**Background**

A marine research institute plans mining trials on cobalt crust and needs one remotely controlled seabed mining crawler. It must cut crust, collect the pieces and bring them up for assay. It works below the institute's ship on an existing umbilical that also lifts it. We build such vehicles to order, about one a year. We have plate, welding, machining, paint and assembly shops, and regular suppliers for castings, forgings, rubber, plastics, composites, springs, electronics and subsea equipment.

**Goals**

- Cut a strip at least 1.0 m wide, to at least 120 mm below the ground it stands on.
- Bring up at least 0.25 m³ of broken crust per dive.
- Drive at 0.4 m/s and climb 25° when loaded.
- Keep its running gear on ground that tilts up to 15° to the hull.
- Press on mud with no more than 50 kPa on average.
- Hold its heading while it hangs on the umbilical.
- Let one person empty the ore on deck with a hand tool.

**Constraints**

- Depth: 6000 m, in sea water.
- Supply: 185 kW at 3000 V three-phase, in three separately switched circuits, with optical fibres for data.
- Umbilical: 45 mm outside, with load-bearing fibres. While it carries the vehicle it may lean 15° to the vehicle's upright in any direction.
- Lifted weight in air, with ore and trapped water: 20 t at most. Waves double the load.
- Footprint: 3.4 m x 7.0 m at most, in every working position.
- If data are lost, all motion stops and the vehicle holds on the slope.
- Routine service is done on the ship's deck, without a dock.
- Works cost: about €2 million.

---

## What the slope, the mud and the waves ask

The design mass is 14 t in air. My sum with foam of 550 kg/m³ comes to 15.7 t, so I size for that. With 1 t of ore and about 8 m³ displaced, it weighs (15.7 + 1 − 8) x 9.8 = 85 kN in water; I allow 90 kN.

- Climbing 25°: 90 x sin 25° = 38 kN along the slope.
- Lifting: 170 kN with ore and trapped water, doubled by waves to 340 kN.
- Depth: about 60 MPa on anything that holds air.

## Choices that shape the vehicle

| Question | Taken | Loses, and why |
|---|---|---|
| Running gear | four short tracks, each swinging ±20° | two rigid tracks of 3.8 m: over a 15° hollow the middle hangs 1.9 x tan 7.5° = 0.25 m clear |
| Weight on mud | foam deck of 5.4 m³ | no foam: the same vehicle presses 25 kN harder, 53 kPa |
| Power | one bought hydraulic unit | electric drives: 13 actuators, each with its own protected motor and electronics, strain the price |
| Moving ore | jet pump | conveyor: bearings and joints run in grit |
| Frame | painted S355 with zinc anodes | stainless throughout: dearer plate and sections |

The cutter hangs in front, the ore box sits at the tail and the machinery stands on floors along both sides. The lift point lies between the centres of mass of the empty and the full vehicle.

## Tracks that follow the rock

Each track is 450 wide and bears on 1214 between its idlers, so four give 2.19 m² and 41 kPa.

The sprocket's pitch radius is 17 x 86 / 2π = 233 mm. The slope asks 38/4 x 0.233 = 2.2 kN m of each drive, which gives 4.5. At 125°/s it runs at 0.51 m/s. Its spring-applied brake holds 7 kN m.

A 125/50 cylinder swings each track on a 300 lever. At 210 bar it pulls 216 kN; the lever arm falls to 279 at ±20°, which leaves 216 x 0.279 = 60 kN m. On level ground, if two diagonal tracks carry everything at their idlers, each needs 45 x 0.607 = 27 kN m. On a 25° slope their pull at the ground can add 19 x 0.72 = 14 kN m, and the two together, 41 kN m, pass the 34 that a bore of 100 would give. At 5°/s the four cylinders take 77 l/min.

Each pushes with 258 kN, which bends its 50 pins at 258,000 x 12.75 / 12,270 = 268 MPa. Stainless 316 yields at about 205, so these pins are duplex 2205, which yields at 450. The same push brings the levers to 245 MPa of 345, beside their holes for the driver.

The wheels' fluted laminate bushes run in sea water in open hubs, so there are no wheel seals to service. Disc springs let one idler of each track give 30 mm to a stone before it meets a stop.

## Boom, drum and hood

The drum cuts 1210 wide on a tip circle of 850, with 44 bought picks. Its motor gives 2 kN m at 125 rpm, or 2000/0.425 = 4.7 kN at the tips. It drives directly through a loose spline, so the bearings, not the motor, carry the drum.

Two 100/50 cylinders lift the boom. Their lever arm is least, 251, with the boom fully down: 2 x 124 x 0.251 = 62 kN m against a rated 55; the load itself is still to be summed. The picks then reach 149 below ground.

Two links parallel to the boom keep the suction hood level, so its scraper stays 6 above the picks' lowest point at any lift. Bars 52 to 55 apart keep larger lumps in the picks' way until they break; the pump's nozzle is 130.

## The ore box empties through its floor

A 45° chute and 55° side slopes lead to a bottom doorway of 350 x 280. An M12 screw through the rear wall holds the door, and a spanner draws it from outside. The doorway is 340 above the deck, so the heap must be raked away as it grows. Water leaves through screens with 2 mm slots.

## Hanging 340 kN on a cable

The fibres are potted in a conical socket. Four bars carry the load to a gimbal; at their 31 mm relief grooves the direct stress is 340,000 / (4 x 755) = 113 MPa. The gimbal swings ±25° in pitch and ±20° in roll. On an upright cable each of its four pins takes about 170 kN, at 31 MPa in double shear. A cable that leans 15° fore or aft raises one roll pin to 255 kN: 340 x sin 15° = 88 kN acts 260 above the roll axis, over pins 250 apart. That bends the pin at 255,000 x 13.5 / 20,680 = 166 MPa, over two thirds of 316's 205, so the gimbal's pins must become duplex 2205 too; the model still has 316. Four legs of 88.9 x 8 tube spread the pull into two cross beams. A cable that leans 15° back and to one side pulls one front leg with about 160 kN, which bends its beam by 46 kN m upward and 22 backward; with about 7 from the deck and floor outboard, the bare tube would see 75,000/236 = 318 MPa of 355, too near yield for a lift. So both beams under the tower have plates of 130 x 16 welded along their sides from rail to rail. At the tube's corners, which are stressed most, they raise the modulus to 314 upward and 619 backward: 53,000/314 + 22,000/619 = 204 MPa, within two thirds of yield.

## Air only where electronics need it

Valves, terminals and the transformer lie in oil 0.5 bar above the sea, so their cases stay light. Apart from bought sensors and lamps, only one bottle holds air. At its 164 mm seat the hoop stress is 2 x 60 x 135² / (135² − 82²) = 190 MPa; titanium grade 2 yields at about 275.

## Pieces for a run of one

No moulds or dies pay at one vehicle a year, so shapes come from stock sections, cut plate and turned bar.

| Family | Material | Process, and what it asks |
|---|---|---|
| Deck blocks | foam | routed and drilled; U-bolts pass right through |
| Chassis, deck frame | S355 hollow section | sawn and welded; closed members are drilled to flood |
| Floors, lugs, track cheeks | S355 plate | laser or plasma cut; pin holes bored or reamed in line after welding |
| Sprockets, scraper, mouth bars | 450 HB wear steel | cut flat; the scraper and bars are welded warm |
| Hood, jet pump, ore box | stainless 316 | cut, folded, turned, welded |
| Trunnions, pins, bearing cartridges | stainless 316; the swing cylinders' pins duplex 2205, as the gimbal's must become | turned |
| Bushes | phosphor bronze; laminate in wheels | turned and pressed in |
| Manifolds, oil-filled boxes | aluminium 6061 | milled, hard anodised |
| Bottle and caps | titanium grade 2 | turned |
| Bend stiffener | polyurethane | cast tube, routed |

Drives, cylinders, thrusters, rubber tracks, the feed pump, valves, seals and sensors are bought.

## Hoses across moving joints

The unit gives 380 l/min. The cutter takes 0.94 x 125 = 118 and the four drives about 142, which leaves 120 for cylinders and thrusters.

Drive ports come out through the hollow swing trunnions. Elbows turn those hoses into the plane of the swing, so they bend and do not twist. The ore hose is fast at both ends and takes the boom's travel in one free bow.

Every encoder in use has its own lead and fuse, so a flooded lead loses one signal.

## Building it and opening it again

1. Weld the chassis and tower, bore the seats, paint, press in bushes.
2. Fit the machinery and hang the hood's links.
3. Build the track units aside and slide in their trunnions; then slide in the ore box.
4. Build boom, hood and drum; grind the seal shims to measure; pin the boom on.
5. Lay hoses, fill and bleed.
6. Lower the finished deck onto eight posts.
7. Pot the umbilical, pin the gimbal, then proof-load, weigh and trim.

On the ship, once a track is levered off, its sprocket comes off outward past the outer cheek, and the bottle is unclamped and opened on a bench.

## Check against the brief

| Target | Verdict |
|---|---|
| Cut 1.0 m wide, 120 mm deep | met in reach: 1210 and 149 mm; cutting rate to be tested |
| 0.25 m³ of ore | to be tested: about 0.28 m³ fits below the upper screens if the load settles level |
| 0.4 m/s, 25° | met by the drives: 0.51 m/s, 2.2 of 4.5 kN m; grip to be tested |
| Ground tilted 15° | met in range fore and aft: ±20°; met in force on a 25° slope with two tracks carrying all: 60 kN m against 41; to be tested there; sideways no track tilts, and the institute must say if it should |
| 50 kPa | met: 41 kPa |
| Heading while hanging | to be tested; two 3 kN thrusters, 3.85 m apart, give 11.6 kN m |
| One-person emptying | to be tested with a full box, heap raked away |
| 6000 m | to be tested under pressure; the foam must be ordered for this depth |
| 185 kW, 3000 V | to be tested: rated outputs are 150 + 18.6 + 3 = 171.6 kW, on one circuit each, and the losses must fit in the rest; if the motors give under 93%, the oil pump must be given a power limit |
| Umbilical lean 15° | met in swing: 20° roll, 25° pitch; strength open until the gimbal's pins are duplex; the doubled load at that lean brings a cross beam to 204 MPa of 355; to be tested at that lean |
| 20 t, doubled by waves | met by estimate: 17.4 t; 340 kN proof load to be tested |
| 3.4 x 7.0 m | met: 3.06 x 6.24 m with the boom fully raised |
| Stop and hold | to be tested: valves centre, brakes and holding valves lock; the ship must also open both pump motors' contactors when data fail |
| Service on deck | to be tested: the power unit comes out only once the termination is unpinned and the foam deck lifted off |
| €2 million | not costed; the S355 frame and single hydraulic supply serve it |

Weak spots:

- It hangs up to about 5° nose down empty, and about 2° tail down when full.
- The ore hose bends to an estimated 1050 against its least radius of 1000. A much limper hose would bend more tightly than that, so its stiffness goes into the order. This stays open until the bow is measured over the full lift; if too tight, the hose's run must change.
- Across a 25° slope a vertical umbilical would pass the 20° roll stop, and on a straight climb it just reaches the pitch stop; the crew must leave it slack there. The institute has yet to agree; otherwise the gimbal needs more swing.
- The recoil springs and their lugs stand up to 29 outside the 3 m hull on each side, without a fender; one must be added.
- Sawn and folded edges need dressing by hand, those of the frame before painting.

design.py (build123d, millimetres) builds the pieces and their assembly, and ends with product, the parts list, where each made piece names the folder of its shop programs. Its other words: bodies: what moves as one, the first standing still; joins: how the copies of a body hold; joints: a tree, each at 0 in the pose drawn; stops: copies that meet at the end of a range; loops: pins that close a linkage; couples: gears, screws, belts and cables; cables: drawn only; order: each copy with the way it comes from, and how far; show: about six seconds of the product at work; digs: goes into the ground; carries: the load of its use; yearly: how many are made in a year; spec: the ratings, loads, sizes and flows of such a product; drives: what moves each axis; tools: tool points with their payload; tolerances: datums, sizes and fits that matter, by piece. Part 1 of 6:

FILE: design.py
"""Four-track seabed mining crawler: buoyancy deck, umbilical termination, swinging tracks, cutter boom and ore box."""
import math
from functools import cache
from itertools import pairwise

from build123d import *


SIDES = (1, -1)
FIT_UP = 0.3  # play on the diameter where a round piece is welded into a hole
PRESS = 0.09  # interference of a bush, whose bore is larger by what that closes it
EDGE_BREAK, TOOLING_HOLE = 0.4, 6  # the chamfer on the open edges of the large plates, and a hole that holds one down for it
X, Y, Z = Vector(1, 0, 0), Vector(0, 1, 0), Vector(0, 0, 1)

# Buoyancy deck. The nose is at -y.
WIDTH, LENGTH, DECK_TOP = 3000, 6000, 2500
BLOCK_H, BLOCK_GAP = 600, 6
BLOCK_Z = DECK_TOP - BLOCK_H
NOSE_Y, TAIL_Y = -2050, 1650
WELL_X, WELL_FRONT, WELL_BACK = 435, -1460, 455
NOTCH_X, NOTCH_Y = 590, 1535  # the bay between the tail blocks
NOSE_R, CHIN_R, SHOULDER_R, EDGE_R, SEAM_R = 480, 70, 60, 12, 10
POCKET_W, POCKET_L, POCKET_R, POCKET_DEPTH, POCKET_BACK = 100, 330, 20, 75, -1555
FITTING_W, FITTING_L, FITTING_T, FITTING_R = 74, 236, 20, 8
SLOT_W, SLOT_L, SLOT_FLOOR, LEG_SLOT_W, LEG_SLOT_L = 26, 192, 13, 16, 21
TIE_SEAT = 12  # a groove in the slot's floor carries the U-bolt round both of its bends
STRINGER_X, KEEL_X = (565, 1165), 320  # the lines on which the blocks are tied down
NOSE_ROW, FRONT_ROW, BACK_ROWS, YELLOW_ROW = -1710, -325, (235, 855), 1125
CROSSWISE = (815, 1395)
TIE_D, TIE_SPAN, TIE_R, TIE_HOLE, TIE_TAIL, TIE_THREAD = 12, 150, 20, 25, 25, 60
PAD_W, PAD_L, PAD_T = 80, 220, 10

# Deck frame
DECK_BOX, DECK_WALL = 100, 6
DECK_Z = BLOCK_Z - PAD_T - DECK_BOX / 2
NOSE_BEAM_Y, TAIL_BEAM_Y = -1990, CROSSWISE[1]
WELL_TIE_Y, SIDE_TIE_Y = (-1520, 515), (-1520, -700, 420)
FLOOD_D = 25  # every hollow member floods
FOOT_L, FOOT_W, FOOT_T, POST_CAP_T, FOOT_BOLT = 250, 112, 25, 20, 90
FOOT_HOLE, FOOT_WASHER_T = 26, 3  # the bolts float 5 each way, for the scatter of the two weldments
SHELF_L, SHELF_W, SHELF_T = 2200, 130, 10
NOSE_CAMERA_X, NOSE_LAMP_X = 200, (440, 1000)

# Sensor mast and tail rack
MAST_W, MAST_T, MAST_TOP, MAST_PAD_T = 56, 15, 2185, 20
MAST_ARM_L, MAST_ARM_H, MAST_HOLE_X, MAST_ARM_Z = 165, 36, 54, (2100, 2000, 1900, 1740)
MAST_BOLT_Z = (DECK_Z - 25, DECK_Z + 25)
RACK_X, RACK_T, RACK_Z, RACK_Y, RACK_W = 250, 12, 2415, 1640, 150
TAIL_CAMERA_X, TAIL_LAMP_X, TRANSPONDER_X, BEACON_X = 345, 490, 60, -390

# Chassis
MID_Y, WHEELBASE, TRACK_X, AXLE_Z = 70, 2600, 1250, 720
AXLE_Y = (MID_Y - WHEELBASE / 2, MID_Y + WHEELBASE / 2)
RAIL, RAIL_WALL, RAIL_X, RAIL_TOP, RAIL_FRONT, RAIL_BACK = 200, 12, 700, 1080, -1930, 2420
BEAM, BEAM_WALL, BEAM_SPAN = 150, 10, 540
BEAM_PLATE = (2 * RAIL_X - RAIL, 130, 16)  # along both sides of the two beams that carry the tower
BEAM_Y = (AXLE_Y[0], MID_Y - BEAM_SPAN, MID_Y + BEAM_SPAN, AXLE_Y[1])
BEAM_TOP, FRONT_BEAM_Y, OUTRIGGER_Y = RAIL_TOP + BEAM, -1600, 2330
SIDE_RAIL_W, SIDE_RAIL_WALL = 100, 8
BEAM_END = WIDTH / 2 - SIDE_RAIL_W
FLOOR_T, FLOOR_IN, FLOOR_OUT = 16, 480, 1470
FLOOR_Z = BEAM_TOP + FLOOR_T
LUG_T, CAP_T = 20, 8
POST_TOP = DECK_Z - DECK_BOX / 2 - FOOT_T - POST_CAP_T
THRUSTER_AT, THRUSTER_BEAM_L, THRUSTER_H = ((-1165, -1600), (1165, 2250)), 460, 278
THRUSTER_BOLTS = [(a * 45, b * 130) for a in SIDES for b in SIDES]
HOSE_D, HOSE_Z = 186, 950  # the ore hose is fast at both ends; a bow to the left takes up the boom's travel
CRADLE_D, CRADLE_R, CRADLE_Y, CRADLE_DROP = 30, 90, 440, 388
BOW_X, BOW_SLEW, BOW_RISE = 530, 15, 25  # where the ore hose crosses its cradle, and its heading there; it has a wire helix, and a least radius of 1000
FEED_X, FEED_H, STAY_HOLE = 170, 270, 100
CUFF_L, BARB_Z, BARB_W, BARB_DEPTH = 100, (30, 70), 20, 2  # each hose is drawn into two grooves of its tail by two clamps
EYE_X, NOSE_EYE_X, EYE_BASE, EYE_OUT, EYE_R, EYE_HOLE, EYE_T = 1330, 850, 110, 55, 45, 32, 25  # pad eyes for tag lines and lashings
LANE_X, LANE_Z, LANE_W, LANE_H = 355, 1020, 290, 90  # where the hoses pass under the cross beams
GUIDE_W, GUIDE_H, GUIDE_OUT, GUIDE_SLOT = 150, 80, 45, 46  # the slot passes the crimped ends of the cutter's hoses
KEEPER_R, PIN_HEAD_T, PIN_PLAY = 14, 8, 0.1  # a pin's keeper screw stands this far outside its shank

# Lift tower and gimbal. The pins stand between the centres of mass of the empty and the full vehicle.
LEG_D, LEG_WALL, LEG_FOOT_X = 88.9, 8, 380
HEAD_Z, HEAD_W, HEAD_T, HEAD_HOLE = 1900, 400, 25, 120
LIFT_Y, LIFT_Z, LIFT_X, LIFT_PIN, LIFT_LUG_T, LIFT_GAP, LIFT_PLAY, LIFT_SWING = -20, 2295, 125, 60, 25, 56, 0.5, 25
LIFT_STUD, LIFT_STUD_L, LIFT_WASHER_T, SPLIT_PIN = 24, 34, 5, 5  # besides its keeper screw, each pin has a washer, a castle nut and a split pin
CASTLE_FLATS, CASTLE_HEX, CASTLE_H, CASTLE_CROWN, CASTLE_SLOT = 36, 19, 27, 34, 5.5  # DIN 935, M24
ROLL_Z, ROLL_SWING, YOKE_HALF, YOKE_FOOT, YOKE_TOP = 2035, 20, 190, 40, 100  # the yoke's heights are over the roll pins

# Umbilical termination. It lifts 170 kN, the vehicle with its ore and trapped water, and is made for twice that in a swell.
CAGE_Z, CAGE_H, CAGE_D, CAGE_RIM, CAGE_TURN = 2440, 725, 384, 25, 13
CAGE_TOP_T, CAGE_TOP_HOLE, CAGE_BOSS_D, CAGE_BASE_T, LIFT_EYE_T, LIFT_EYE_R, LIFT_BUSH_D = 45, 55, 350, 50, 50, 80, 70
LIFT_BUSH_PROUD = 2  # on both sides of its eye, which is plate as rolled: the turned bush sets the play in the fork
COVER_T, COVER_ANGLE, COVER_SCREWS, COVER_PITCH, COVER_SCREW_Z = 3, 142, 5, 31, 12
RIM_HOLE_ANGLE, BASE_HOLE_D, BASE_HOLES = 12, 14, [(s * 45, 76) for s in SIDES]
BAR_D, BAR_CIRCLE, BAR_THREAD, BAR_STUD, BAR_RELIEF, BAR_WASHER_T, BAR_NUT_H = 55, 290, 36, 87, 6, 5, 31
NECK_D, NECK_H, NECK_BORE, SPIGOT_D, SPIGOT_H, STIFFENER_SEAT = 180, 215, 50, 85, 200, 83
GRIP_Z, GRIP_W, GRIP_DEPTH = (60, 100, 140), 12, 2  # grooves in the spigot that the stiffener swells into
RIB_T, RIB_H, RIB_L = 20, 45, 92
SOCKET_D, SOCKET_L, SOCKET_FLANGE, SOCKET_CIRCLE, SOCKET_CONE = 130, 345, 200, 166, 96
UMBILICAL_D, GLAND_D, GLAND_L, GLAND_NECK, NOTCH_W, NOTCH_START = 45, 80, 80, 72, 110, 82
GLAND_FLATS, GLAND_HEX, CORE_HOSE_WALL, BAND_W, BAND_T = 75, (30, 65), 5, 20, 1
GLAND_TOP, GLAND_THREAD, GLAND_PITCH, GLAND_THREAD_L = CAGE_BASE_T + 15, 63, 1.5, 16  # a cable gland M63 x 1.5 seals on the umbilical's sheath
CORE_HOSE_BORE, GLAND_BORE, CORE_BUNDLE = UMBILICAL_D - 2 * CORE_HOSE_WALL, 26, 22  # the cores are potted where the sheath ends, and go on in an oil-filled hose
CORE_ELBOW_R, CORE_ELBOW_DROP, CORE_ELBOW_REACH, CORE_SPIGOT_L = 75, 115, 85, 8  # a rigid elbow turns the cores forward beside the pitch pins, so the hose only follows the swing
CORE_TAIL_D, CORE_TAIL_L = CORE_HOSE_BORE - FIT_UP, BAND_W + CUFF_L / 2
HOSE_CREST, HOSE_FALL, HOSE_SLEW, HOSE_DIP = (55, -500, 2350), (-25, -770, 2200), 12, 35  # the hose's arch has the slack for both swings of the gimbal
STIFFENER = ((186, 0), (200, 130), (200, 200), (184, 560), (136, 1330), (96, 1900))  # diameter, height

# Track unit. Its origin lies on the drive axis in the middle of the track, x outward.
TRACK_W, TRACK_PITCH, TRACK_LINKS, CARCASS, TREAD, CORD = 450, 86, 48, 30, 25, 15
TEETH, TOOTH_H, SPROCKET_T, SPROCKET_BORE, SPROCKET_CIRCLE = 17, 25, 40, 230, 262
SPROCKET_R = round(TEETH * TRACK_PITCH / math.tau - CORD)
IDLER_D, IDLER_WALL, IDLER_Y, WEB_T = 406.4, 12.5, 607, 12
ROLLER_D, ROLLER_Y = 200, (-240, 0, 240)
IDLER_Z, ROLLER_Z = (CARCASS + TREAD + d / 2 - AXLE_Z for d in (IDLER_D, ROLLER_D))
WHEEL_W, TYRE_W, HUB_D, WHEEL_BORE, WHEEL_PIN, WHEEL_PIN_END = 310, 94, 110, 75, 60, 50
WHEEL_BUSH_L, WHEEL_FLANGE_D, WHEEL_FLANGE_T, WHEEL_SWELL = 60, 105, 9.5, 0.2  # the bushes run in sea water, and have room to swell
FLUSH_BORE, FLUSH_HOLE, FLUTE_W, FLUTE_D = 68, 12, 8, 65  # each hub is open to the sea, and flutes carry the silt out of its bushes
THRUST_T = 5  # each wheel's two thrust washers are picked from 3 to 7 thick, to leave it 1 of end play between the welded cheeks
CHEEK_X, INNER_T, OUTER_T, CHEEK_TIE, CHEEK_TIE_AT = 170, 40, 25, 120, (230, -385)
SLACKEN, TAKE_UP = 60, 25  # the idler's way in, to lever the track on, and out, for wear
DRAW_OUT, DRAW_Y, DRAW_LUG_T, DRAW_LUG_H, DRAW_ROD_L, DRAW_WASHER_T, DRAW_NUT_H = 42, 14, 25, 110, 690, 10, 21.5
DRAW_X, DRAW_END = (CHEEK_X + OUTER_T + DRAW_OUT, -CHEEK_X - INNER_T - DRAW_OUT), DRAW_Y - DRAW_WASHER_T - DRAW_NUT_H
RECOIL_D, RECOIL_BORE, RECOIL_FREE, RECOIL_L, SLEEVE_D, SLEEVE_BORE = 80, 41, 463, 423, 40.4, 25  # each stack of disc springs presses with 19 kN
RECOIL_TRAVEL = 30  # what it gives to a stone before its stop; it then bears 29 kN, at three quarters of its way to flat
DRIVE_CIRCLE, DRIVE_PILOT, DRIVE_BOLTS, DRIVE_FLANGE_D = 290, 160, 8, 325
FACING = 2  # what is milled off a seat once its piece is welded in
DRIVE_FACE = -CHEEK_X - FACING
DRIVE_PORT_CIRCLE, PORT_PIPE_L = 76, 390  # five pipes bring the drive's ports out through the trunnion; the middle one leads to its gear case
TRUNNION_D, TRUNNION_BODY, TRUNNION_BORE, TRUNNION_CIRCLE, TRUNNION_BACK = 200, 215, 150, 175, 10
HOUSING_D, HOUSING_BORE, HOUSING_L, SWING_BUSH_L, SWING_FLANGE = 273, 224, 320, 90, 10
SPOT_D, SPOT_DEPTH = 30, 2  # the flat round the housing's oil port
JOURNAL_L = HOUSING_L + 2 * SWING_FLANGE + 0.5
SHOULDER_X = RAIL_X + HOUSING_L / 2 + SWING_FLANGE + 0.25 - TRACK_X
CAP_D, TRUNNION_CAP_T, ENCODER_R = 250, 20, 160
SWING_LEVER, SWING_X, SWING_GAP, SWING_PIN, SWING_RANGE = 300, 955, 60, 50, 20
SWING_CYLINDER = dict(bore=125, rod=50, outside=150, body=480, stroke=210, pin=SWING_PIN, eye_w=SWING_GAP - 2)
SWING_REACH, SWING_PORTS = WHEELBASE / 2 - BEAM_SPAN, (240, 180)  # the cylinder's ports lie so far from its base pin

# Boom. Its origin is the pivot; sketches lie in y and z.
PIVOT, PIVOT_PIN, PIVOT_BOSS_D, PIVOT_BORE, PIVOT_BOSS_L = Vector(0, -1855, 1230), 70, 150, 85, 176
PIVOT_FLANGE_D, PIVOT_FLANGE_T, SHIM_T = 120, 8, 3  # shims welded into the right fork locate its arm within 1; the left floats 4 each way
ARM_REACH, ARM_DROP, ARM_BEND, ARM_R, ARM_DEPTH, ARM_GAP, ARM_T, ARM_FLANGE_T = 785, 830, 70, 420, 220, 80, 20, 10
KNEE = Vector(-ARM_REACH, 0)
ARM_WAY = X.rotate(Axis.Z, ARM_BEND)
DRUM_AT = KNEE - ARM_WAY * ARM_DROP
ARM_IN = RAIL_X - ARM_GAP / 2 - ARM_T
BOOM_LEVER, BOOM_PIN, BOOM_RANGE, BOOM_ANCHOR = Y.rotate(Axis.Z, 10) * 300, 60, (-28, 10), Vector(0, AXLE_Y[0], 1340)
BOOM_EYE_R = 68
BOOM_CYLINDER = dict(bore=100, rod=50, outside=120, body=450, stroke=200, pin=BOOM_PIN, eye_w=ARM_GAP - 2)
BOOM_TUBE_D, BOOM_TUBE_WALL, BOOM_TUBE_AT = 168, 8, (Vector(-330, 0), KNEE - ARM_WAY * 200 + Vector(18, 0))
DRUM_BOSS_D, DRUM_BOSS_X, CARTRIDGE_D, CARTRIDGE_CIRCLE, CARTRIDGE_FLANGE = 280, (635, 765), 220, 250, 284
BOSS_VENT = 8  # the cartridge's threads flood from behind
JOURNAL_X, JOURNAL_BORE, ARM_ANODE = 612, 204, (-560, -5)  # each cartridge's nose shrouds the seal, and is the hood's journal

# Cutter drum
DRUM_D, DRUM_WALL, DRUM_L, DRUM_END_T, DRUM_END_X, TIP_R = 610, 20, 1180, 30, 578, 425
PICKS, PICK_STEP, PICK_TURN, PICK_ANGLE, PICK_GAUGE, PICK_SHANK, HOLDER_L, HOLDER_T = 36, 31.5, 10, 45, 75, 30, 70, 60
GAUGE_LEAN, GAUGE_PICKS = 25, ((605, 60), (580, 110), (605, 250), (580, 290))  # at each end, leaning outward: the tip's x, and its angle
DRUM_ANODE_CIRCLE = 400
STUB_FLANGE, STUB_CIRCLE, STUB_PILOT, STUB_PILOT_D, STUB_SEAL_D, STUB_NECK_D = 210, 165, 5, 85, 115, 128
MOTOR_SHAFT, SPLINES, SPLINE_ROOT, SPLINE_W, SPLINE_L, SPLINE_PLAY = 60, 8, 52, 10, 70, 0.3  # spline 8 x 52 x 60, ISO 14, loose enough to let the stub tilt
BEARING_BORE, BEARING_D, BEARING_W, BEARING_X = 100, 180, 46, 715  # spherical roller bearing 22220
BEARING_FLOAT, STUB_END, STUB_PLUG_D = 1.2, 770, 76  # the left bearing floats no more than its seal can follow; a ring locates the right one
CLIP_ROOT, CLIP_T, CLIP_GROOVE = 96.5, 3, 3.15  # circlip DIN 471, 100
SEAL_D, SEAL_BORE, SEAL_W, SEAL_GAP, SEAL_X = 141, 127, 14.5, 3, 686.5  # the two rings of a mechanical face seal 127 x 141 x 29 meet at SEAL_X
SEAL_LIP, SEAL_ROOM, SEAL_RAMP, SEAL_DEPTH = 152, 153.2, 10, 15.5  # its housings: a lip keeps each toric ring in, and a ramp makes it load the faces
TORIC_BORE, TORIC_CORD, TORIC_BACK = 132, 11, 9.5
SEAL_SHIM_T = 4  # a shim under each cartridge is ground to measure, 1 to 7: the right one centres the drum, the left one sets its seal's gap within 0.3
COLLAR_D, COLLAR_X = 200, 655
CARTRIDGE_FACE = DRUM_BOSS_X[1] + SEAL_SHIM_T
COVER_X = CARTRIDGE_FACE + 20

# Suction hood and jet pump. The hood turns on the drum's axis, and two links as long as the boom keep it level, so that its scraper follows the floor
# of the cut at any lift. Sides, cheeks and lugs are sketched about that axis; the funnel's sizes hold in a frame that is tilted up toward the rear.
HOOD_TILT, HOOD_T, COWL_R, COWL_END = 10, 6, 455, 115
HOOD_X, HOOD_SIDE_T, HOOD_FOOT = 615, 12, -265  # the sides stay above the uncut rock
MOUTH_X, SKID_Y, SKID_Z, SKID_R = 556, (200, 440), -415, 440  # the cheeks run inside the cut, and carry scraper, jet bar and funnel
HOOD_TUBE_AT, HOOD_TUBE_D, HOOD_TUBE_WALL, HOOD_TUBE_R = Vector(570, -75), 88.9, 8, 62
HOOD_BUSH_D, HOOD_BUSH_PLAY, HOOD_FLANGE_D, HOOD_FLANGE_T = 236, 0.3, 260, 3.5
HOOD_SHIM_T = 4  # picked from 1 to 7 thick, to leave the hood 1 of end play between the boom's bosses
LEVEL_AT, LEVEL_PIN, LEVEL_BUSH_D, LEVEL_R, LEVEL_W, LEVEL_T, LEVEL_GAP = Vector(625, -230), 40, 50, 48, 70, 30, 32  # the links' pins stand so far from the pivot and the drum's axis
FUNNEL_V, FUNNEL_H, FUNNEL_START, FUNNEL_END, THROAT_X, ROOF_LIP = -325, 150, 430, 830, 150, 375
SCRAPER_V, SCRAPER_T, SCRAPER_EDGE, SCRAPER_RAKE, SCRAPER_BEVEL, SCRAPER_LAND = -435, 15, -50, 14, 20, 1.5  # its edge runs 6 over the picks' lowest point, and they sweep the cuttings up it
MOUTH_BARS, MOUTH_PITCH, MOUTH_T, MOUTH_R, MOUTH_NOSE, MOUTH_BACK = 17, 62, 10, 446, 125, 405
MOUTH_ROD_D, MOUTH_ROD_AT = 16, (337, -318)  # no opening is over 55 x 70, half the nozzle's bore; what is larger stays in the picks' way and is broken
JET_BAR_W, JET_BAR_H, JET_BAR_WALL, JET_BAR_BACK, JET_BAR_TOP = 40, 80, 5, 302, -383
JET_D, JET_DROP, JET_BAR_INLET = 4.5, 13, 36  # a jet behind each opening sweeps the funnel's floor toward the pump
JET_PIPE_D, JET_PIPE_WALL, BRANCH_TURN, BRANCH_REACH, BRANCH_R, BRANCH_L, COUPLING_L, COUPLING_GAP = 42.4, 2.6, 18, 347, 100, 160, 70, 4
HOOD_ANODE_R, HOOD_ANODE_ANGLES = 330, (-30, -2)
NOZZLE_BORE, NOZZLE_D, MIXER_BORE, PUMP_D, PUMP_BORE, PUMP_FLANGE, PUMP_CIRCLE, PUMP_L, OUTLET_D = 130, 146.5, 150, 205, 186, 250, 226, 380, 168
INLET_D, INLET_WALL, INLET_Z, INLET_L, ELBOW_R, ELBOW_LEG = 76, 6, 70, 130, 160, 40

# Ore box
BOX_X, BOX_FRONT, BOX_BACK, BOX_FLOOR, BOX_CHINE, BOX_T, BOX_FLANGE = 450, 1480, 2440, 350, 55, 10, 575  # the chines' slope is in degrees
BOX_TOP = FLOOR_Z + BOX_T
BOX_BOLT_X, LID_BOLT_X, LID_X, LID_T, LID_WASHER_T = 550, 500, 522, 15, 2
HANDLE_AT, HANDLE_SPAN, HANDLE_H, HANDLE_D = [(s * 300, 50) for s in SIDES], 180, 55, 16
BOX_BOLT_Y = (1690, 1960, 2230)
INLET_RISE, INLET_IN, INLET_OUT, BOX_TAIL_L, BOX_INLET_WALL = 20, 450, 60, 120, 9
ORE_BEND, ORE_BEND_R, ORE_BEND_ROLL = 30, 229, 25  # a weld bend at the pump and one at the box aim two like tails into the hose's bow, to the left and nearly level
CHUTE_T, CHUTE_SLOPE, BAFFLE_Y, BAFFLE_Z, BAFFLE_T, BOX_ANODES = 8, 45, 2200, (950, 1240), 6, [(840, 1750), (840, 2170)]
DOORWAY_W, DOORWAY_L, HATCH_T, HATCH_LAP, HATCH_GAP = 350, 280, 6, 20, 2  # the doorway is the box's whole floor, and four times the largest lump
HINGE_X, HINGE_OUT, HINGE_L, HINGE_LEAF, HINGE_PIN = 120, 12, 100, 45, 12
HINGE_Y, HATCH_Z = BOX_BACK - DOORWAY_L - HATCH_LAP - HINGE_OUT - 1, BOX_FLOOR - BOX_T  # the door drops from under its frame
LATCH_PIN, LATCH_L, LATCH_OUT, STAPLE_T, STAPLE_HOLE = 12, 30, 12, 15, 12.5
LATCH_TURN = 18 * 360  # the door's pin is a screw in the rear wall, so a spanner draws it out of the staple with the ore on the door
DIFFUSER_X, DIFFUSER_DEPTH, DIFFUSER_Z, DIFFUSER_T = 430, 198, (900, 1235), 4
AIR_VENT, AIR_VENT_X = 6, 350  # they let the air out of the box's top and the diffuser as it floods
SCREEN_W, SCREEN_H, SCREEN_T, SCREEN_RIM, SCREEN_SLOT, SCREEN_AT, DRAIN_SCREEN_AT = 400, 260, 6, 10, 2, [(s * 210, 1095) for s in SIDES], (0, 530)

# Machinery on the floors: its place, and its screws about that place
POWER_UNIT_AT, POWER_UNIT_BOLTS = (810, 1400), [(a * 190, b * 400) for a in SIDES for b in SIDES]
FEED_PUMP_AT, FEED_PUMP_BOLTS = (-810, 990), [(a * 190, b * 250) for a in SIDES for b in SIDES]
TRANSFORMER_AT, TRANSFORMER_BOLTS = (-860, 1820), [(a * 235, b * 150) for a in SIDES for b in SIDES]
COMPENSATOR_X, COMPENSATOR_Y, COMPENSATOR_BOLT = 1320, (780, 990, 1200), 105
DRUM_OIL_AT, GEAR_OIL_Y = (COMPENSATOR_X, -700), 1600  # the compensator of the drum's bearings, and those of each side's two gear cases
FLANGE_T, MACHINE_FOOT_T, SMALL_ANODE_T = 12, 24, 6  # the foot of a thruster, a compensator or an anode, of a machine, and of a small anode
ANODE_AT = ((1340, 1780), (1340, 1940), (1340, 2330))
DOPPLER_AT, DOPPLER_BOLT, DEPTH_AT, TURBIDITY_AT = (1250, MID_Y), 50, (-1080, 2200), (-820, 2200)
POD_BOLT = 15  # a sensor's screws stand this far beside its housing
CAMERA_D, LAMP_D, PROBE_D, BEACON_D, TRANSPONDER_D = 140, 66, 50, 70, 110
TRANSPONDER_H, BEACON_H, DEPTH_H, TURBIDITY_H = 80, 150, 180, 140

# Valve packs and junction boxes
PACK_AT, PACK_W, PACK_L, MANIFOLD_H, PACK_COVER_H, CASE_WALL, CASE_FLOOR, CASE_R = (1000, -850), 360, 590, 180, 100, 25, 10, 16
CASE_CORD, GROOVE_W, GROOVE_DEPTH, GROOVE_OUT, BLEED_AT = 3, 4, 2.3, 4.5, (80, 130)  # the O-ring runs inside the screws
STATION_Y = [-232 + 71 * k for k in range(6)]
VALVE_BOLTS = [(a * 27, b * 23) for a in SIDES for b in SIDES]  # ISO 4401-05
VALVE_PORTS = {"P": (0, 16.7), "A": (-10.3, 1.6), "B": (10.3, 1.6), "T": (-23.8, -9.5)}  # ISO 4401-05, looking down on the mounting face
PORT_D, LINK_D, WORK_PORT_Y, WORK_PORT_Z, WORK_PORT_L = 11, 10, 3.6, (156, 90), 105
PORT_THREADS = {16: (1.5, 15), 18: (1.5, 14), 24: (1.5, 18), 27: (2, 20), 33: (2, 22)}  # pitch and depth of the ports, which are flat-faced, ISO 9974-1
GALLERIES = ((12, 52, 33), (-40, 123, 33), (-100, 35, 24))  # pressure, return and drain: x, z, and the thread at each end; their hose ends stand 88 or more apart
PRESSURE_Z, RETURN_Z, DRAIN_Z = (z for _, z, _ in GALLERIES)
WORK_PORTS = (27, 18, 18, 18, 18, 18)  # the thread at each station; the large one passes the cutter's 118 l/min
HOSE_ENDS = {16: (22, 17, 12, 8), 18: (24, 26, 12, 11), 24: (30, 29, 15, 14), 27: (36, 40, 16, 19), 33: (50, 58, 18, 25)}  # flats of the nut, ferrule, length of the stud, bore
HOSE_END_L = {16: 55, 18: 45, 24: 55, 27: 80, 33: 100}
HOSE_ELBOWS = {18: (16, 40, 60), 27: (25, 65, 95)}  # hose ends of 90 degrees: their tube, from the port's face to the hose's axis, and from the port's axis to the mouth
PACK_SCREWS = [(a * 170, y) for a in SIDES for y in (-285, -129, 13, 155, 285)] + [(0, b * 285) for b in SIDES]
PACK_BOLTS = [(a * 140, b * 195) for a in SIDES for b in SIDES]
PACK_PLUG_Y, CASE_PLUG_Z = (-240, -200, -160, -90, -40, 60, 110, 210), 45
DRIVER_Y, DRIVER_SIZE, CONTROL_SIZE, BOARD_T, BOARD_R, BOARD_INSET, STANDOFF_H = 216, (280, 90), (100, 140), 1.6, 3, 5, 10
COIL_PLUGS, SENSOR_PLUGS, LINK_PLUG = [(x, -35) for x in (75, -75, 45, -45, 15, -15)], [(-15 - 21 * k, 38) for k in range(6)], (110, 35)  # on the driver board
FEED_PLUG, BRANCH_PLUGS, MODULE_PLUGS = (28, -58), [(x, 29) for x in (-28, 0, 28)], [(x, -60) for x in (-32, -15, 2)]  # on the control board
FEED_PITCH = 7.2  # between the poles of the feed plug, XT60
JUNCTION_W, JUNCTION_L, JUNCTION_H, JUNCTION_LID_T, JUNCTION_FLOOR = 280, 380, 100, 12, 20
POWER_BOX_AT, SIGNAL_BOX_AT = (-760, 60), (760, 30)
JUNCTION_SCREWS = [(a * 130, y) for a in SIDES for y in (-180, 0, 180)] + [(0, b * 180) for b in SIDES]
JUNCTION_BOLTS = [(a * 127.5, b * 90) for a in SIDES for b in SIDES]
SIGNAL_PLUG_Y, POWER_PLUG_Y, TERMINAL_BOLT = range(-140, 141, 35), (-120, -45, 45, 120), 110
STUD_PITCH, STUD_TOP = 22, 35
EARTH_INSIDE, EARTH_WALL, EARTH_FLOOR, EARTH_LUG_T = (85, -135), (40, JUNCTION_L / 2, 70), (40, 320), 2  # earth screws, about the power box

# Electronics bottle for 600 bar
BOTTLE_AT, BOTTLE_D, BOTTLE_BORE, BOTTLE_SEAT, BOTTLE_L, BOTTLE_CAP_T, BOTTLE_SPIGOT = (-1240, -230), 270, 160, 164, 680, 45, 30
BOTTLE_CIRCLE, BOTTLE_H, SADDLE_T, SADDLE_Y = 224, 160, 40, (140, 540)
BOTTLE_PLUGS = [(-50, 25), (-18, 55), (18, 55), (50, 25), (0, 15)]
TRAY_W, TRAY_L, TRAY_T, TRAY_Y, TRAY_LIP, TRAY_SCREW = 104, 590, 4, -25, 34, (35, -48)
CONTROL_Z = 85
MODULES = {"Converter": (191, 60, 30), "Computer": (302, 150, 55), "Multiplexer": (433, 100, 40), "Inertial unit": (529, 80, 70)}  # place, length, height
MODULE_W, MODULE_BOLT = 100, 35
SHOE_L, SHOE_PLAY, SHOE_GUTTER, SHOE_SEAT = 60, 0.05, 3, 10  # a shoe under each module lies in thermal grease on the bore; water runs under it
RELIEF_AT, PROBE_AT, PROBE_T, LEAK_PLUGS = (0, 50), (0, -68), 4, [(-44.5, y) for y in (-32, -43)]  # a leak probe lies at the bottom of the bore at each end

# Metric threads: pitch, clearance hole, socket head's diameter, hexagon's width and height
PITCH = {3: 0.5, 4: 0.7, 6: 1, 8: 1.25, 10: 1.5, 12: 1.75, 16: 2, 20: 2.5, 24: 3, 36: 4}
CLEAR = {3: 3.2, 4: 4.5, 6: 6.6, 8: 9, 10: 11, 12: 13.5, 16: 17.5, 20: 22, 24: 26, 36: 39}
SOCKET_HEAD = {3: 5.5, 4: 7, 6: 10, 8: 13, 10: 16, 12: 18, 16: 24, 20: 30}
HEXAGON = {8: (13, 5.3), 10: (16, 6.4), 12: (18, 7.5), 16: (24, 10), 20: (30, 12.5), 24: (36, 15)}


# ---------------------------------------------------------------- sketches and features

def polar(r, angle):
    return X.rotate(Axis.Z, angle) * r


def ring_of(diameter, count, start=0):
    return [polar(diameter / 2, start + 360 * k / count) for k in range(count)]


def facing(point, way, across=None):
    """A place whose z points that way."""
    return Location(Plane(origin=point, x_dir=across, z_dir=way))


def upright(x=0, y=0, z=0):
    """A place for what is sketched in y and z, and grows toward +x."""
    return facing((x, y, z), X, Y)


def wrap(*circles):
    """The face inside a band laid round circles (x, y, r), listed anticlockwise; r = 0 is a corner."""
    turns = [math.degrees(math.atan2(b[1] - a[1], b[0] - a[0]) - math.acos((a[2] - b[2]) / math.dist(a[:2], b[:2]))) for a, b in pairwise(circles + circles[:1])]
    on = lambda circle, angle: Vector(circle[:2]) + polar(circle[2], angle)
    edges = []
    for k, circle in enumerate(circles):
        sweep = (turns[k] - turns[k - 1]) % 360
        if circle[2]:
            edges.append(Edge.make_three_point_arc(*(on(circle, turns[k - 1] + sweep * part) for part in (0, 0.5, 1))))
        edges.append(Edge.make_line(on(circle, turns[k]), on(circles[(k + 1) % len(circles)], turns[k])))
    return Face(Wire(edges))


def band(corners, width, radius, shift=0):
    """A strip along a line of corners, bent at each with that radius, and shifted to the line's left."""
    corners = [Vector(corner) for corner in corners]
    ways = [(b - a).normalized() for a, b in pairwise(corners)]
    edges, ends = [], []
    for side in (shift + width / 2, shift - width / 2):
        here = first = corners[0] + Z.cross(ways[0]) * side
        for corner, a, b in zip(corners[1:], ways, ways[1:]):
            back = radius * math.tan(math.radians(a.get_angle(b) / 2))
            start, end = corner - a * back + Z.cross(a) * side, corner + b * back + Z.cross(b) * side
            edges += [Edge.make_line(here, start), Edge.make_tangent_arc(start, a, end)]
            here = end
        ends.append((first, corners[-1] + Z.cross(ways[-1]) * side))
        edges.append(Edge.make_line(here, ends[-1][1]))
    return Face(Wire(edges + [Edge.make_line(a, b) for a, b in zip(*ends)]))


def sector(inner, outer, start, end):
    arcs = [Edge.make_three_point_arc(*(polar(r, angle) for angle in (start, (start + end) / 2, end))) for r in (inner, outer)]
    return Face(Wire(arcs + [Edge.make_line(polar(inner, angle), polar(outer, angle)) for angle in (start, end)]))


def section(*corners):
    """Half the section of a round piece, from corners (diameter, z) or (diameter, z, chamfer)."""
    points, out = [Vector(corner[0] / 2, 0, corner[1]) for corner in corners], []
    for k, (point, corner) in enumerate(zip(points, corners)):
        near = (points[k - 1], points[(k + 1) % len(points)])
        out += [point + (other - point).normalized() * corner[2] for other in near] if len(corner) > 2 else [point]
    return Face(Wire.make_polygon(out))


def bar(d, start, end, mode=Mode.ADD):
    with Locations((0, 0, (start + end) / 2)):
        Cylinder(d / 2, abs(end - start), mode=mode)


def bore(d, start, end):
    bar(d, start, end, Mode.SUBTRACT)


def drill_point(d, z, angle=118):
    """The cone that a drill leaves below z."""
    with Locations((0, 0, z)):
        Cone(0, d / 2, d / 2 / math.tan(math.radians(angle / 2)), align=(Align.CENTER, Align.CENTER, Align.MAX), mode=Mode.SUBTRACT)


def slab(width, length, start, end, mode=Mode.ADD):
    with Locations((0, 0, (start + end) / 2)):
        Box(width, length, abs(end - start), mode=mode)


def holes(d, places, z=0):
    with Locations((0, 0, z)), Locations(*places):
        Hole(d / 2)


def tapped(m, depth, places, core=None, drilled=None):
    """Blind threads that go in along -z of each place, with the core hole three pitches deeper."""
    with Locations(*places):
        bore(m, -depth, 0)
        bore(core or round(m - PITCH[m] + 0.01, 1), -(drilled or depth + 3 * PITCH[m]), 0)


def box_beam(width, height, wall, length, drilled=(), d=FLOOD_D):
    """A hollow section along z, drilled through its height."""
    with BuildPart() as part:
        with BuildSketch():
            RectangleRounded(width, height, 2 * wall)
            RectangleRounded(width - 2 * wall, height - 2 * wall, wall, mode=Mode.SUBTRACT)
        extrude(amount=length)
        if drilled:
            holes(d, [facing((0, 0, z), Y) for z in drilled])
    return part.part


def tube(d, wall, length):
    with BuildPart() as part:
        bar(d, 0, length)
        bore(d - 2 * wall, 0, length)
    return part.part


def plate(width, length, t, r=10, drilled=()):
    """A plate with round corners; drilled lists (diameter, places)."""
    with BuildPart() as part:
        with BuildSketch():
            RectangleRounded(width, length, r)
        extrude(amount=t)
        for d, places in drilled:
            holes(d, places)
    return part.part


def keeper(pin):
    return pin / 2 + KEEPER_R


def lug(outline, t, pin):
    """A clevis plate about its pin, with the thread for the keeper screw below it."""
    with BuildPart() as part:
        extrude(outline, t, Z)
        holes(pin, [(0, 0)])
        holes(10, [(0, -keeper(pin))])
    return part.part


def keeper_pin(d, length, play=PIN_PLAY):
    """A pin whose head takes a keeper screw; the shank points to -z."""
    head = 2 * keeper(d) + 20
    with BuildPart() as part:
        revolve(section((0, -length), (d - play, -length, 2), (d - play, 0), (head, 0), (head, PIN_HEAD_T, 1), (0, PIN_HEAD_T)), Axis.Z)
        holes(CLEAR[10], [(0, -keeper(d))])
    return part.part


def bush(inside, outside, length, flange, flange_t, groove=None):
    """A flanged bush that is pressed in toward -z; groove is the cord of its oil seal."""
    free, tight = inside + PRESS, outside + PRESS
    with BuildPart() as part:
        revolve(section((free, -length, 1), (tight, -length, 1), (tight, 0), (flange, 0), (flange, flange_t, 1), (free, flange_t, 1)), Axis.Z)
        if groove:
            bore(inside + 1.7 * groove, -10 - 0.6 * groove, -10 + 0.6 * groove)
    return part.part


def hexagon(flats, start, end, mode=Mode.ADD):
    extrude(Face(Wire.make_polygon([corner + Z * start for corner in ring_of(flats / math.cos(math.pi / 6), 6)])), end - start, Z, mode=mode)


# ---------------------------------------------------------------- buoyancy deck

def legs(x, y, crosswise=False):
    """Where the two legs of a U-bolt stand."""
    return [(x + s * TIE_SPAN / 2, y) if crosswise else (x, y + s * TIE_SPAN / 2) for s in SIDES]


def foam_block(x0, x1, y0, y1, front, back, outer):
    """front, back: radii of that end's upper and lower edge, or None for a flat end; outer: radius round the +x side."""
    with BuildPart() as part:
        with BuildSketch(Plane.YZ.offset(x0)) as side:
            Polygon((y0, 0), (y1, 0), (y1, BLOCK_H), (y0, BLOCK_H), align=None)
            for radii, y in ((front, y0), (back, y1)):
                for r, z in zip(radii or (), (BLOCK_H, 0)):
                    fillet(side.vertices().sort_by_distance((y, z))[0], r)
        extrude(amount=x1 - x0)
        flat_y = y0 if back else y1
        for x, r in ((x1, outer), (x0, EDGE_R)):
            fillet([e for e in part.edges() if abs(e.center().X - x) < 0.01 and abs(e.center().Y - flat_y) > 0.01], r)
        fillet(part.faces().sort_by(Axis.Y)[0 if back else -1].edges(), SEAM_R)
    return part.part


def nose_pockets(xs):
    with BuildSketch(Plane.XY.offset(BLOCK_H - POCKET_DEPTH)) as sketch:
        with Locations(*[(x, POCKET_BACK - POCKET_L / 2) for x in xs]):
            RectangleRounded(POCKET_W, POCKET_L, POCKET_R)
    return sketch.sketch


@cache
def make_right_nose_block():
    with BuildPart() as part:
        add(foam_block(WELL_X, WIDTH / 2, NOSE_Y, -BLOCK_GAP / 2, (NOSE_R, CHIN_R), None, SHOULDER_R))
        extrude(nose_pockets(STRINGER_X), POCKET_DEPTH, mode=Mode.SUBTRACT)
        holes(TIE_HOLE, [leg for x in STRINGER_X for y in (NOSE_ROW, FRONT_ROW) for leg in legs(x, y)])
    return part.part


@cache
def make_right_tail_block():
    with BuildPart() as part:
        add(foam_block(WELL_X, WIDTH / 2, BLOCK_GAP / 2, TAIL_Y, None, (CHIN_R, CHIN_R), SHOULDER_R))
        with BuildSketch():
            Polygon((WELL_X, NOTCH_Y), (NOTCH_X, TAIL_Y), (WELL_X, TAIL_Y), align=None)
        extrude(amount=BLOCK_H, mode=Mode.SUBTRACT)
        holes(TIE_HOLE, [leg for x in STRINGER_X for y in BACK_ROWS for leg in legs(x, y)] + legs(*CROSSWISE, True))
    return part.part


def make_left_nose_block():
    return mirror(make_right_nose_block(), Plane.YZ)


def make_left_tail_block():
    return mirror(make_right_tail_block(), Plane.YZ)


def make_centre_nose_block():
    with BuildPart() as part:
        add(foam_block(BLOCK_GAP - WELL_X, WELL_X - BLOCK_GAP, NOSE_Y, WELL_FRONT, (NOSE_R, CHIN_R), None, EDGE_R))
        extrude(nose_pockets((-KEEL_X, KEEL_X)), POCKET_DEPTH, mode=Mode.SUBTRACT)
        holes(TIE_HOLE, [leg for s in SIDES for leg in legs(s * KEEL_X, NOSE_ROW)])
    return part.part


def make_centre_tail_block():
    with BuildPart() as part:
        add(foam_block(BLOCK_GAP - WELL_X, WELL_X - BLOCK_GAP, WELL_BACK, NOTCH_Y, None, (2 * EDGE_R, 2 * EDGE_R), EDGE_R))
        holes(TIE_HOLE, [leg for s in SIDES for leg in legs(s * KEEL_X, YELLOW_ROW)])
    return part.part


SEAT_Y, SEAT_R, SEAT_Z = (TIE_SPAN - TIE_D + LEG_SLOT_W) / 2, TIE_R + (LEG_SLOT_W - TIE_D) / 2, TIE_SEAT + LEG_SLOT_W / 2  # the groove's centre line
LEG_SLOT_Y = SEAT_Y + (LEG_SLOT_L - LEG_SLOT_W) / 2


def leg_slots():
    with BuildSketch() as sketch:
        with Locations(*[(0, s * LEG_SLOT_Y) for s in SIDES]):
            SlotOverall(LEG_SLOT_L, LEG_SLOT_W, rotation=90)
    return sketch.sketch


def make_slotted_fitting():
    with BuildPart() as part:
        add(plate(FITTING_W, FITTING_L, FITTING_T, FITTING_R))
        with BuildSketch(Plane.XY.offset(SLOT_FLOOR)):
            SlotOverall(SLOT_L, SLOT_W, rotation=90)
        extrude(amount=FITTING_T, mode=Mode.SUBTRACT)
        extrude(leg_slots(), SLOT_FLOOR, Z, mode=Mode.SUBTRACT)
        with BuildLine(Plane.YZ) as path:
            FilletPolyline((-SEAT_Y, -SEAT_R), (-SEAT_Y, SEAT_Z), (SEAT_Y, SEAT_Z), (SEAT_Y, -SEAT_R), radius=SEAT_R)
        with BuildSketch(Plane((0, -LEG_SLOT_Y, -SEAT_R))):
            SlotOverall(LEG_SLOT_L, LEG_SLOT_W, rotation=90)
            with Locations((0, (LEG_SLOT_W - LEG_SLOT_L) / 2)):
                Rectangle(LEG_SLOT_W, LEG_SLOT_W, align=(Align.CENTER, Align.MAX), mode=Mode.SUBTRACT)
        sweep(path=path.wire(), mode=Mode.SUBTRACT)
    return part.part


def u_bolt(span, radius, leg, d=TIE_D):
    """The top of the bow's centre line is the origin; the legs hang down at +y and -y."""
    with BuildPart() as part:
        with BuildLine(Plane.YZ) as path:
            if radius < span / 2:
                FilletPolyline((-span / 2, -leg), (-span / 2, 0), (span / 2, 0), (span / 2, -leg), radius=radius)
            else:
                Line((-radius, -leg), (-radius, -radius))
                ThreePointArc((-radius, -radius), (0, 0), (radius, -radius))
                Line((radius, -radius), (radius, -leg))
        with BuildSketch(Plane((0, -span / 2, -leg))):
            Circle(d / 2)
        sweep(path=path.wire())
    return part.part


TIE_LEG = TIE_D / 2 + TIE_SEAT + BLOCK_H + PAD_T + DECK_BOX + TIE_TAIL

CLAMP_R, CLAMP_LEG = (BOTTLE_D + TIE_D) / 2, (BOTTLE_D + TIE_D) / 2 + BOTTLE_H + FLOOR_T + TIE_TAIL


def make_long_u_bolt():
    return u_bolt(TIE_SPAN, TIE_R, TIE_LEG)


def make_short_u_bolt():
    return u_bolt(TIE_SPAN, TIE_R, TIE_LEG - POCKET_DEPTH)


def make_block_pad():
    return plate(PAD_W, PAD_L, PAD_T, drilled=[(16, legs(0, 0))])


# ---------------------------------------------------------------- deck frame, mast and tail rack

DECK_L = 2 * STRINGER_X[1] + DECK_BOX
TIE_CLEAR = 14.5


def between(start, end, rows=()):
    """Length and holes of a deck member that lies between the members at start and end: a drain in its middle, and those of the U-bolts."""
    length = end - start - DECK_BOX
    return length, [length / 2] + [row + s * TIE_SPAN / 2 - start - DECK_BOX / 2 for row in rows for s in SIDES]


def deck_member(length, drilled):
    return box_beam(DECK_BOX, DECK_BOX, DECK_WALL, length, drilled or [length / 2], TIE_CLEAR)


DECK_MEMBERS = {
    "Nose beam": (DECK_L, []),
    "Tail beam": (DECK_L, [DECK_L / 2 + x for s in SIDES for x, _ in legs(s * CROSSWISE[0], 0, True)]),
    "Stringer": between(NOSE_BEAM_Y, TAIL_BEAM_Y, (NOSE_ROW, FRONT_ROW, *BACK_ROWS)),
    "Nose stringer": between(NOSE_BEAM_Y, WELL_TIE_Y[0], [NOSE_ROW]),
    "Tail stringer": between(WELL_TIE_Y[1], TAIL_BEAM_Y, [YELLOW_ROW]),
    "Well tie": between(-STRINGER_X[0], STRINGER_X[0]),
    "Side tie": between(*STRINGER_X),
}


def make_nose_beam():
    return deck_member(*DECK_MEMBERS["Nose beam"])


def make_tail_beam():
    return deck_member(*DECK_MEMBERS["Tail beam"])


def make_stringer():
    return deck_member(*DECK_MEMBERS["Stringer"])


def make_nose_stringer():
    return deck_member(*DECK_MEMBERS["Nose stringer"])


def make_tail_stringer():
    return deck_member(*DECK_MEMBERS["Tail stringer"])


def make_well_tie():
    return deck_member(*DECK_MEMBERS["Well tie"])


def make_side_tie():
    return deck_member(*DECK_MEMBERS["Side tie"])


FOOT_BOLTS = [(s * FOOT_BOLT, 0) for s in SIDES]


def make_deck_foot():
    return plate(FOOT_L, FOOT_W, FOOT_T, drilled=[(16, FOOT_BOLTS)])


def pod_bolts(d, x=0, y=0):
    return [(x + s * (d / 2 + POD_BOLT), y) for s in SIDES]


NOSE_PODS = [(CAMERA_D, s * NOSE_CAMERA_X) for s in SIDES] + [(LAMP_D, s * x) for s in SIDES for x in NOSE_LAMP_X]
TAIL_PODS = [(CAMERA_D, TAIL_CAMERA_X, -20), (LAMP_D, TAIL_LAMP_X, 30), (TRANSPONDER_D, TRANSPONDER_X, 0), (BEACON_D, BEACON_X, 0)]


def make_lamp_shelf():
    return plate(SHELF_L, SHELF_W, SHELF_T, drilled=[(8, [bolt for d, x in NOSE_PODS for bolt in pod_bolts(d, x)])])


def make_mast_pad():
    return plate(MAST_W, 80, MAST_PAD_T, 6, [(12, [(0, z - DECK_Z) for z in MAST_BOLT_Z])])


def make_sensor_mast():
    """Sketched in x and z, from the deck frame's height."""
    with BuildPart() as part:
        with BuildSketch():
            with Locations((0, MAST_TOP - DECK_Z)):
                Rectangle(MAST_W, MAST_TOP - MAST_ARM_Z[-1] + 50, align=(Align.CENTER, Align.MAX))
            with Locations(*[(0, z - DECK_Z) for z in MAST_ARM_Z]):
                Rectangle(MAST_ARM_L, MAST_ARM_H)
        extrude(amount=MAST_T)
        holes(12, [(s * MAST_HOLE_X, z - DECK_Z) for s in SIDES for z in MAST_ARM_Z])
        holes(CLEAR[12], [(0, z - DECK_Z) for z in MAST_BOLT_Z])
    return part.part


def make_rack_arm():
    """Sketched in y and z, from the back of the tail beam."""
    reach, top = RACK_Y - TAIL_BEAM_Y - DECK_BOX / 2, RACK_Z - DECK_Z
    with BuildPart() as part:
        with BuildSketch() as sketch:
            Polygon((0, -40), (reach - 30, -40), (reach + 50, 40), (reach + 50, top), (reach - 50, top), (reach - 50, 40), (0, 40), align=None)
            fillet(sketch.vertices().sort_by_distance((reach - 50, 40))[0], 15)
        extrude(amount=RACK_T)
    return part.part


def make_tail_shelf():
    with BuildPart() as part:
        extrude(wrap((-440, -RACK_W / 2 + 10, 10), (440, -RACK_W / 2 + 10, 10), (555, 20, 10), (555, RACK_W / 2 - 10, 10), (-470, RACK_W / 2 - 10, 10), (-470, -20, 10)), SHELF_T, Z)
        holes(8, [bolt for pod in TAIL_PODS for bolt in pod_bolts(*pod)])
    return part.part


# ---------------------------------------------------------------- chassis

SIDE_RAIL_FRONT = BEAM_Y[0] - BEAM / 2
CHASSIS_MEMBERS = {  # width, height, wall, length, flood holes
    "Rail": (RAIL, RAIL, RAIL_WALL, RAIL_BACK - RAIL_FRONT, [MID_Y - RAIL_FRONT]),
    "Front beam": (RAIL, RAIL, RAIL_WALL, 2 * RAIL_X + RAIL, [RAIL_X + RAIL / 2]),
    "Cross beam": (BEAM, BEAM, BEAM_WALL, 2 * BEAM_END, [BEAM_END - 220, BEAM_END + 220]),
    "Outrigger": (BEAM, BEAM, BEAM_WALL, BEAM_END - FLOOR_IN, []),
    "Thruster beam": (BEAM, BEAM, BEAM_WALL, THRUSTER_BEAM_L, []),
    "Side rail": (SIDE_RAIL_W, BEAM, SIDE_RAIL_WALL, OUTRIGGER_Y + BEAM / 2 - SIDE_RAIL_FRONT, []),
    "Post": (DECK_BOX, DECK_BOX, DECK_WALL, POST_TOP - FLOOR_Z, [50, POST_TOP - FLOOR_Z - 50]),
    "Cheek tie": (CHEEK_TIE, CHEEK_TIE, SIDE_RAIL_WALL, 2 * CHEEK_X, [CHEEK_X]),
}


def make_rail():
    return box_beam(*CHASSIS_MEMBERS["Rail"])


def make_front_beam():
    return box_beam(*CHASSIS_MEMBERS["Front beam"])


def make_cross_beam():
    return box_beam(*CHASSIS_MEMBERS["Cross beam"])


def make_beam_plate():
    return plate(*BEAM_PLATE)


def make_outrigger():
    return box_beam(*CHASSIS_MEMBERS["Outrigger"])


def make_thruster_beam():
    return box_beam(*CHASSIS_MEMBERS["Thruster beam"])


def make_side_rail():
    return box_beam(*CHASSIS_MEMBERS["Side rail"])


def make_post():
    return box_beam(*CHASSIS_MEMBERS["Post"])


def make_rail_cap():
    return plate(RAIL - RAIL_WALL, RAIL - RAIL_WALL, CAP_T, 1.5 * RAIL_WALL, [(60, [(0, 0)])])


def make_post_cap():
    return plate(FOOT_L, FOOT_W, POST_CAP_T, drilled=[(FOOT_HOLE, FOOT_BOLTS)])


def make_thruster_pad():
    return plate(BEAM - 20, 310, FLOOR_T, drilled=[(12, THRUSTER_BOLTS)])


def about(at, places):
    return [(at[0] + x, at[1] + y) for x, y in places]


def floor_holes(side):
    """The holes of one side's floors, as (diameter, places); diameters that aren't from CLEAR are tapped."""
    both = [(CLEAR[12], about((side * PACK_AT[0], PACK_AT[1]), PACK_BOLTS) + [(side * LID_BOLT_X, y) for y in BOX_BOLT_Y]),
            (12, [(side * COMPENSATOR_X + s * COMPENSATOR_BOLT, y) for y in (*COMPENSATOR_Y, GEAR_OIL_Y) for s in SIDES]),
            (12, [(side * x, y) for x, y in ANODE_AT] + [(side * BOX_BOLT_X, y) for y in BOX_BOLT_Y])]
    if side > 0:
        return both + [(16, about(POWER_UNIT_AT, POWER_UNIT_BOLTS)), (12, about(THRUSTER_AT[1], THRUSTER_BOLTS)), (CLEAR[8], about(SIGNAL_BOX_AT, JUNCTION_BOLTS)),
                       (CLEAR[8], about(DOPPLER_AT, [(0, s * DOPPLER_BOLT) for s in SIDES])), (12, about(DRUM_OIL_AT, [(s * COMPENSATOR_BOLT, 0) for s in SIDES]))]
    return both + [(16, about(FEED_PUMP_AT, FEED_PUMP_BOLTS) + about(TRANSFORMER_AT, TRANSFORMER_BOLTS)), (CLEAR[8], about(POWER_BOX_AT, JUNCTION_BOLTS)),
                   (CLEAR[12], about(BOTTLE_AT, [(s * CLAMP_R, y) for s in SIDES for y in SADDLE_Y])), (8, pod_bolts(PROBE_D, *DEPTH_AT) + pod_bolts(PROBE_D, *TURBIDITY_AT)),
                   (6, about(POWER_BOX_AT, [EARTH_FLOOR]))]


FLOOR_WINDOWS = [(1320, -985, 130, 230), (1000, -850, 180, 440), (650, -850, 220, 520), (1000, 70, 100, 640), (810, 990, 240, 400), (830, 1840, 240, 620)]  # x, y, width, length


def floor(side, front):
    y0, y1 = (BEAM_Y[0] - BEAM / 2 + 20, BEAM_Y[2] - 3) if front else (BEAM_Y[2] + 3, OUTRIGGER_Y + BEAM / 2)
    with BuildPart() as part:
        with BuildSketch():
            with Locations((side * (FLOOR_IN + FLOOR_OUT) / 2, (y0 + y1) / 2)):
                RectangleRounded(FLOOR_OUT - FLOOR_IN, y1 - y0, 10)
            for x, y, width, length in FLOOR_WINDOWS:
                if y0 < y < y1:
                    with Locations((side * x, y)):
                        RectangleRounded(width, length, 40, mode=Mode.SUBTRACT)
            if front:
                with Locations((side * RAIL_X, BEAM_Y[0])):
                    RectangleRounded(RAIL, 340, 20, mode=Mode.SUBTRACT)
        extrude(amount=FLOOR_T)
        for d, places in floor_holes(side):
            if here := [place for place in places if y0 < place[1] < y1]:
                holes(d, here)
    return part.part


def make_right_front_floor():
    return floor(1, True)


def make_left_front_floor():
    return floor(-1, True)


def make_right_rear_floor():
    return floor(1, False)


def make_left_rear_floor():
    return floor(-1, False)


ENCODER_BOLTS = [(s * 28, ENCODER_R + 25) for s in SIDES]


def make_swing_hanger():
    top = RAIL_TOP - AXLE_Z - 30
    with BuildPart() as part:
        extrude(wrap((0, 0, HOUSING_D / 2 + 40), (200, top - 130, 20), (200, top - 20, 20), (-200, top - 20, 20), (-200, top - 130, 20)), LUG_T, Z)
        holes(HOUSING_D + FIT_UP, [(0, 0)])
        holes(8, ENCODER_BOLTS)
    return part.part


OIL_PORT = facing((HOUSING_D / 2 - SPOT_DEPTH, 0, HOUSING_L / 2), X)


def make_swing_housing():
    """The room between its bushes is full of oil at the sea's pressure."""
    with BuildPart() as part:
        revolve(section((HOUSING_BORE, 0, 1), (HOUSING_D, 0, 2), (HOUSING_D, HOUSING_L, 2), (HOUSING_BORE, HOUSING_L, 1)), Axis.Z)
        with Locations(OIL_PORT):
            bore(SPOT_D, 0, SPOT_DEPTH)
        tapped(16, 15, [OIL_PORT], 14.5, 30)
    return part.part


def make_swing_bush():
    return bush(TRUNNION_D, HOUSING_BORE, SWING_BUSH_L, CAP_D, SWING_FLANGE, 5)


def make_swing_anchor():
    top = RAIL_TOP - AXLE_Z - SWING_LEVER
    return lug(wrap((0, 0, 52), (BEAM / 2 - 10, top, 0), (10 - BEAM / 2, top, 0)), LUG_T, SWING_PIN)


def make_boom_anchor():
    """It straddles the cross beam, and stands on the rail."""
    foot = RAIL_TOP - BOOM_ANCHOR.Z
    with BuildPart() as part:
        add(lug(wrap((0, 0, BOOM_EYE_R), (-210, foot, 0), (210, foot, 0)), LUG_T, BOOM_PIN))
        with Locations((0, foot + BEAM / 2)):
            slab(BEAM + 2 * FIT_UP, BEAM, 0, LUG_T, Mode.SUBTRACT)
    return part.part


def make_pivot_lug():
    foot = RAIL_TOP - RAIL + 30 - PIVOT.Z
    return lug(wrap((0, 0, 80), (-45, foot + 20, 20), (120, foot + 20, 20), (120, foot + 170, 20)), LUG_T, PIVOT_PIN)


def make_hose_hanger():
    """Sketched about its lane."""
    top, reach = RAIL_TOP + 80 - LANE_Z, LANE_W / 2 + 30
    with BuildPart() as part:
        with BuildSketch():
            add(wrap((reach - 40, 15 - LANE_H / 2, 40), (reach, top, 0), (-reach, top, 0), (40 - reach, 15 - LANE_H / 2, 40)))
            RectangleRounded(LANE_W, LANE_H, 20, mode=Mode.SUBTRACT)
        extrude(amount=CAP_T)
    return part.part


def make_hose_cradle():
    return u_bolt(2 * RAIL_X, CRADLE_R, CRADLE_DROP, CRADLE_D)


def make_pad_eye():
    with BuildPart() as part:
        extrude(wrap((0, EYE_OUT, EYE_R), (-EYE_BASE / 2, 0, 0), (EYE_BASE / 2, 0, 0)), EYE_T, Z)
        holes(EYE_HOLE, [(0, EYE_OUT)])
    return part.part


def make_hose_stay():
    """Sketched about the feed hose."""
    foot = -FLOOR_T - FEED_H
    with BuildPart() as part:
        extrude(wrap((0, 0, STAY_HOLE / 2 + 20), (-90, foot, 0), (90, foot, 0)), LUG_T, Z)
        holes(STAY_HOLE, [(0, 0)])
    return part.part


def make_hose_guide():
    """It stands on its edge at y = 0."""
    with BuildPart() as part:
        with BuildSketch():
            add(wrap((GUIDE_W / 2, 0, 0), (GUIDE_W / 2 - 30, GUIDE_H - 30, 30), (30 - GUIDE_W / 2, GUIDE_H - 30, 30), (-GUIDE_W / 2, 0, 0)))
            with Locations((0, GUIDE_OUT)):
                SlotOverall(GUIDE_W - 30, GUIDE_SLOT, mode=Mode.SUBTRACT)
        extrude(amount=CAP_T)
    return part.part


def leg_line(end, side=1):
    """Foot and head of a leg of the tower; end is -1 at the front."""
    return Vector(side * LEG_FOOT_X, MID_Y + end * BEAM_SPAN, BEAM_TOP), Vector(side * LIFT_X, LIFT_Y + end * LIFT_X, HEAD_Z)


def leg_sizes(end):
    """A leg's length and lean."""
    foot, head = leg_line(end)
    return (head - foot).length, (head - foot).get_angle(Z)


def tower_leg(length, lean):
    with BuildPart() as part:
        with Locations((0, 0, -LEG_D)):
            add(tube(LEG_D, LEG_WALL, length + 2 * LEG_D))
        for z, keep in ((0, Keep.TOP), (length, Keep.BOTTOM)):
            split(bisect_by=Plane((0, 0, z), z_dir=Z.rotate(Axis.Y, -lean)), keep=keep)
        holes(12.5, [facing((0, 0, z), Y) for z in (90, length - 90)])
    return part.part


def make_front_tower_leg():
    return tower_leg(*leg_sizes(-1))


def make_rear_tower_leg():
    return tower_leg(*leg_sizes(1))


def make_tower_head():
    return plate(HEAD_W, HEAD_W, HEAD_T, 30, [(HEAD_HOLE, [(0, 0)])])
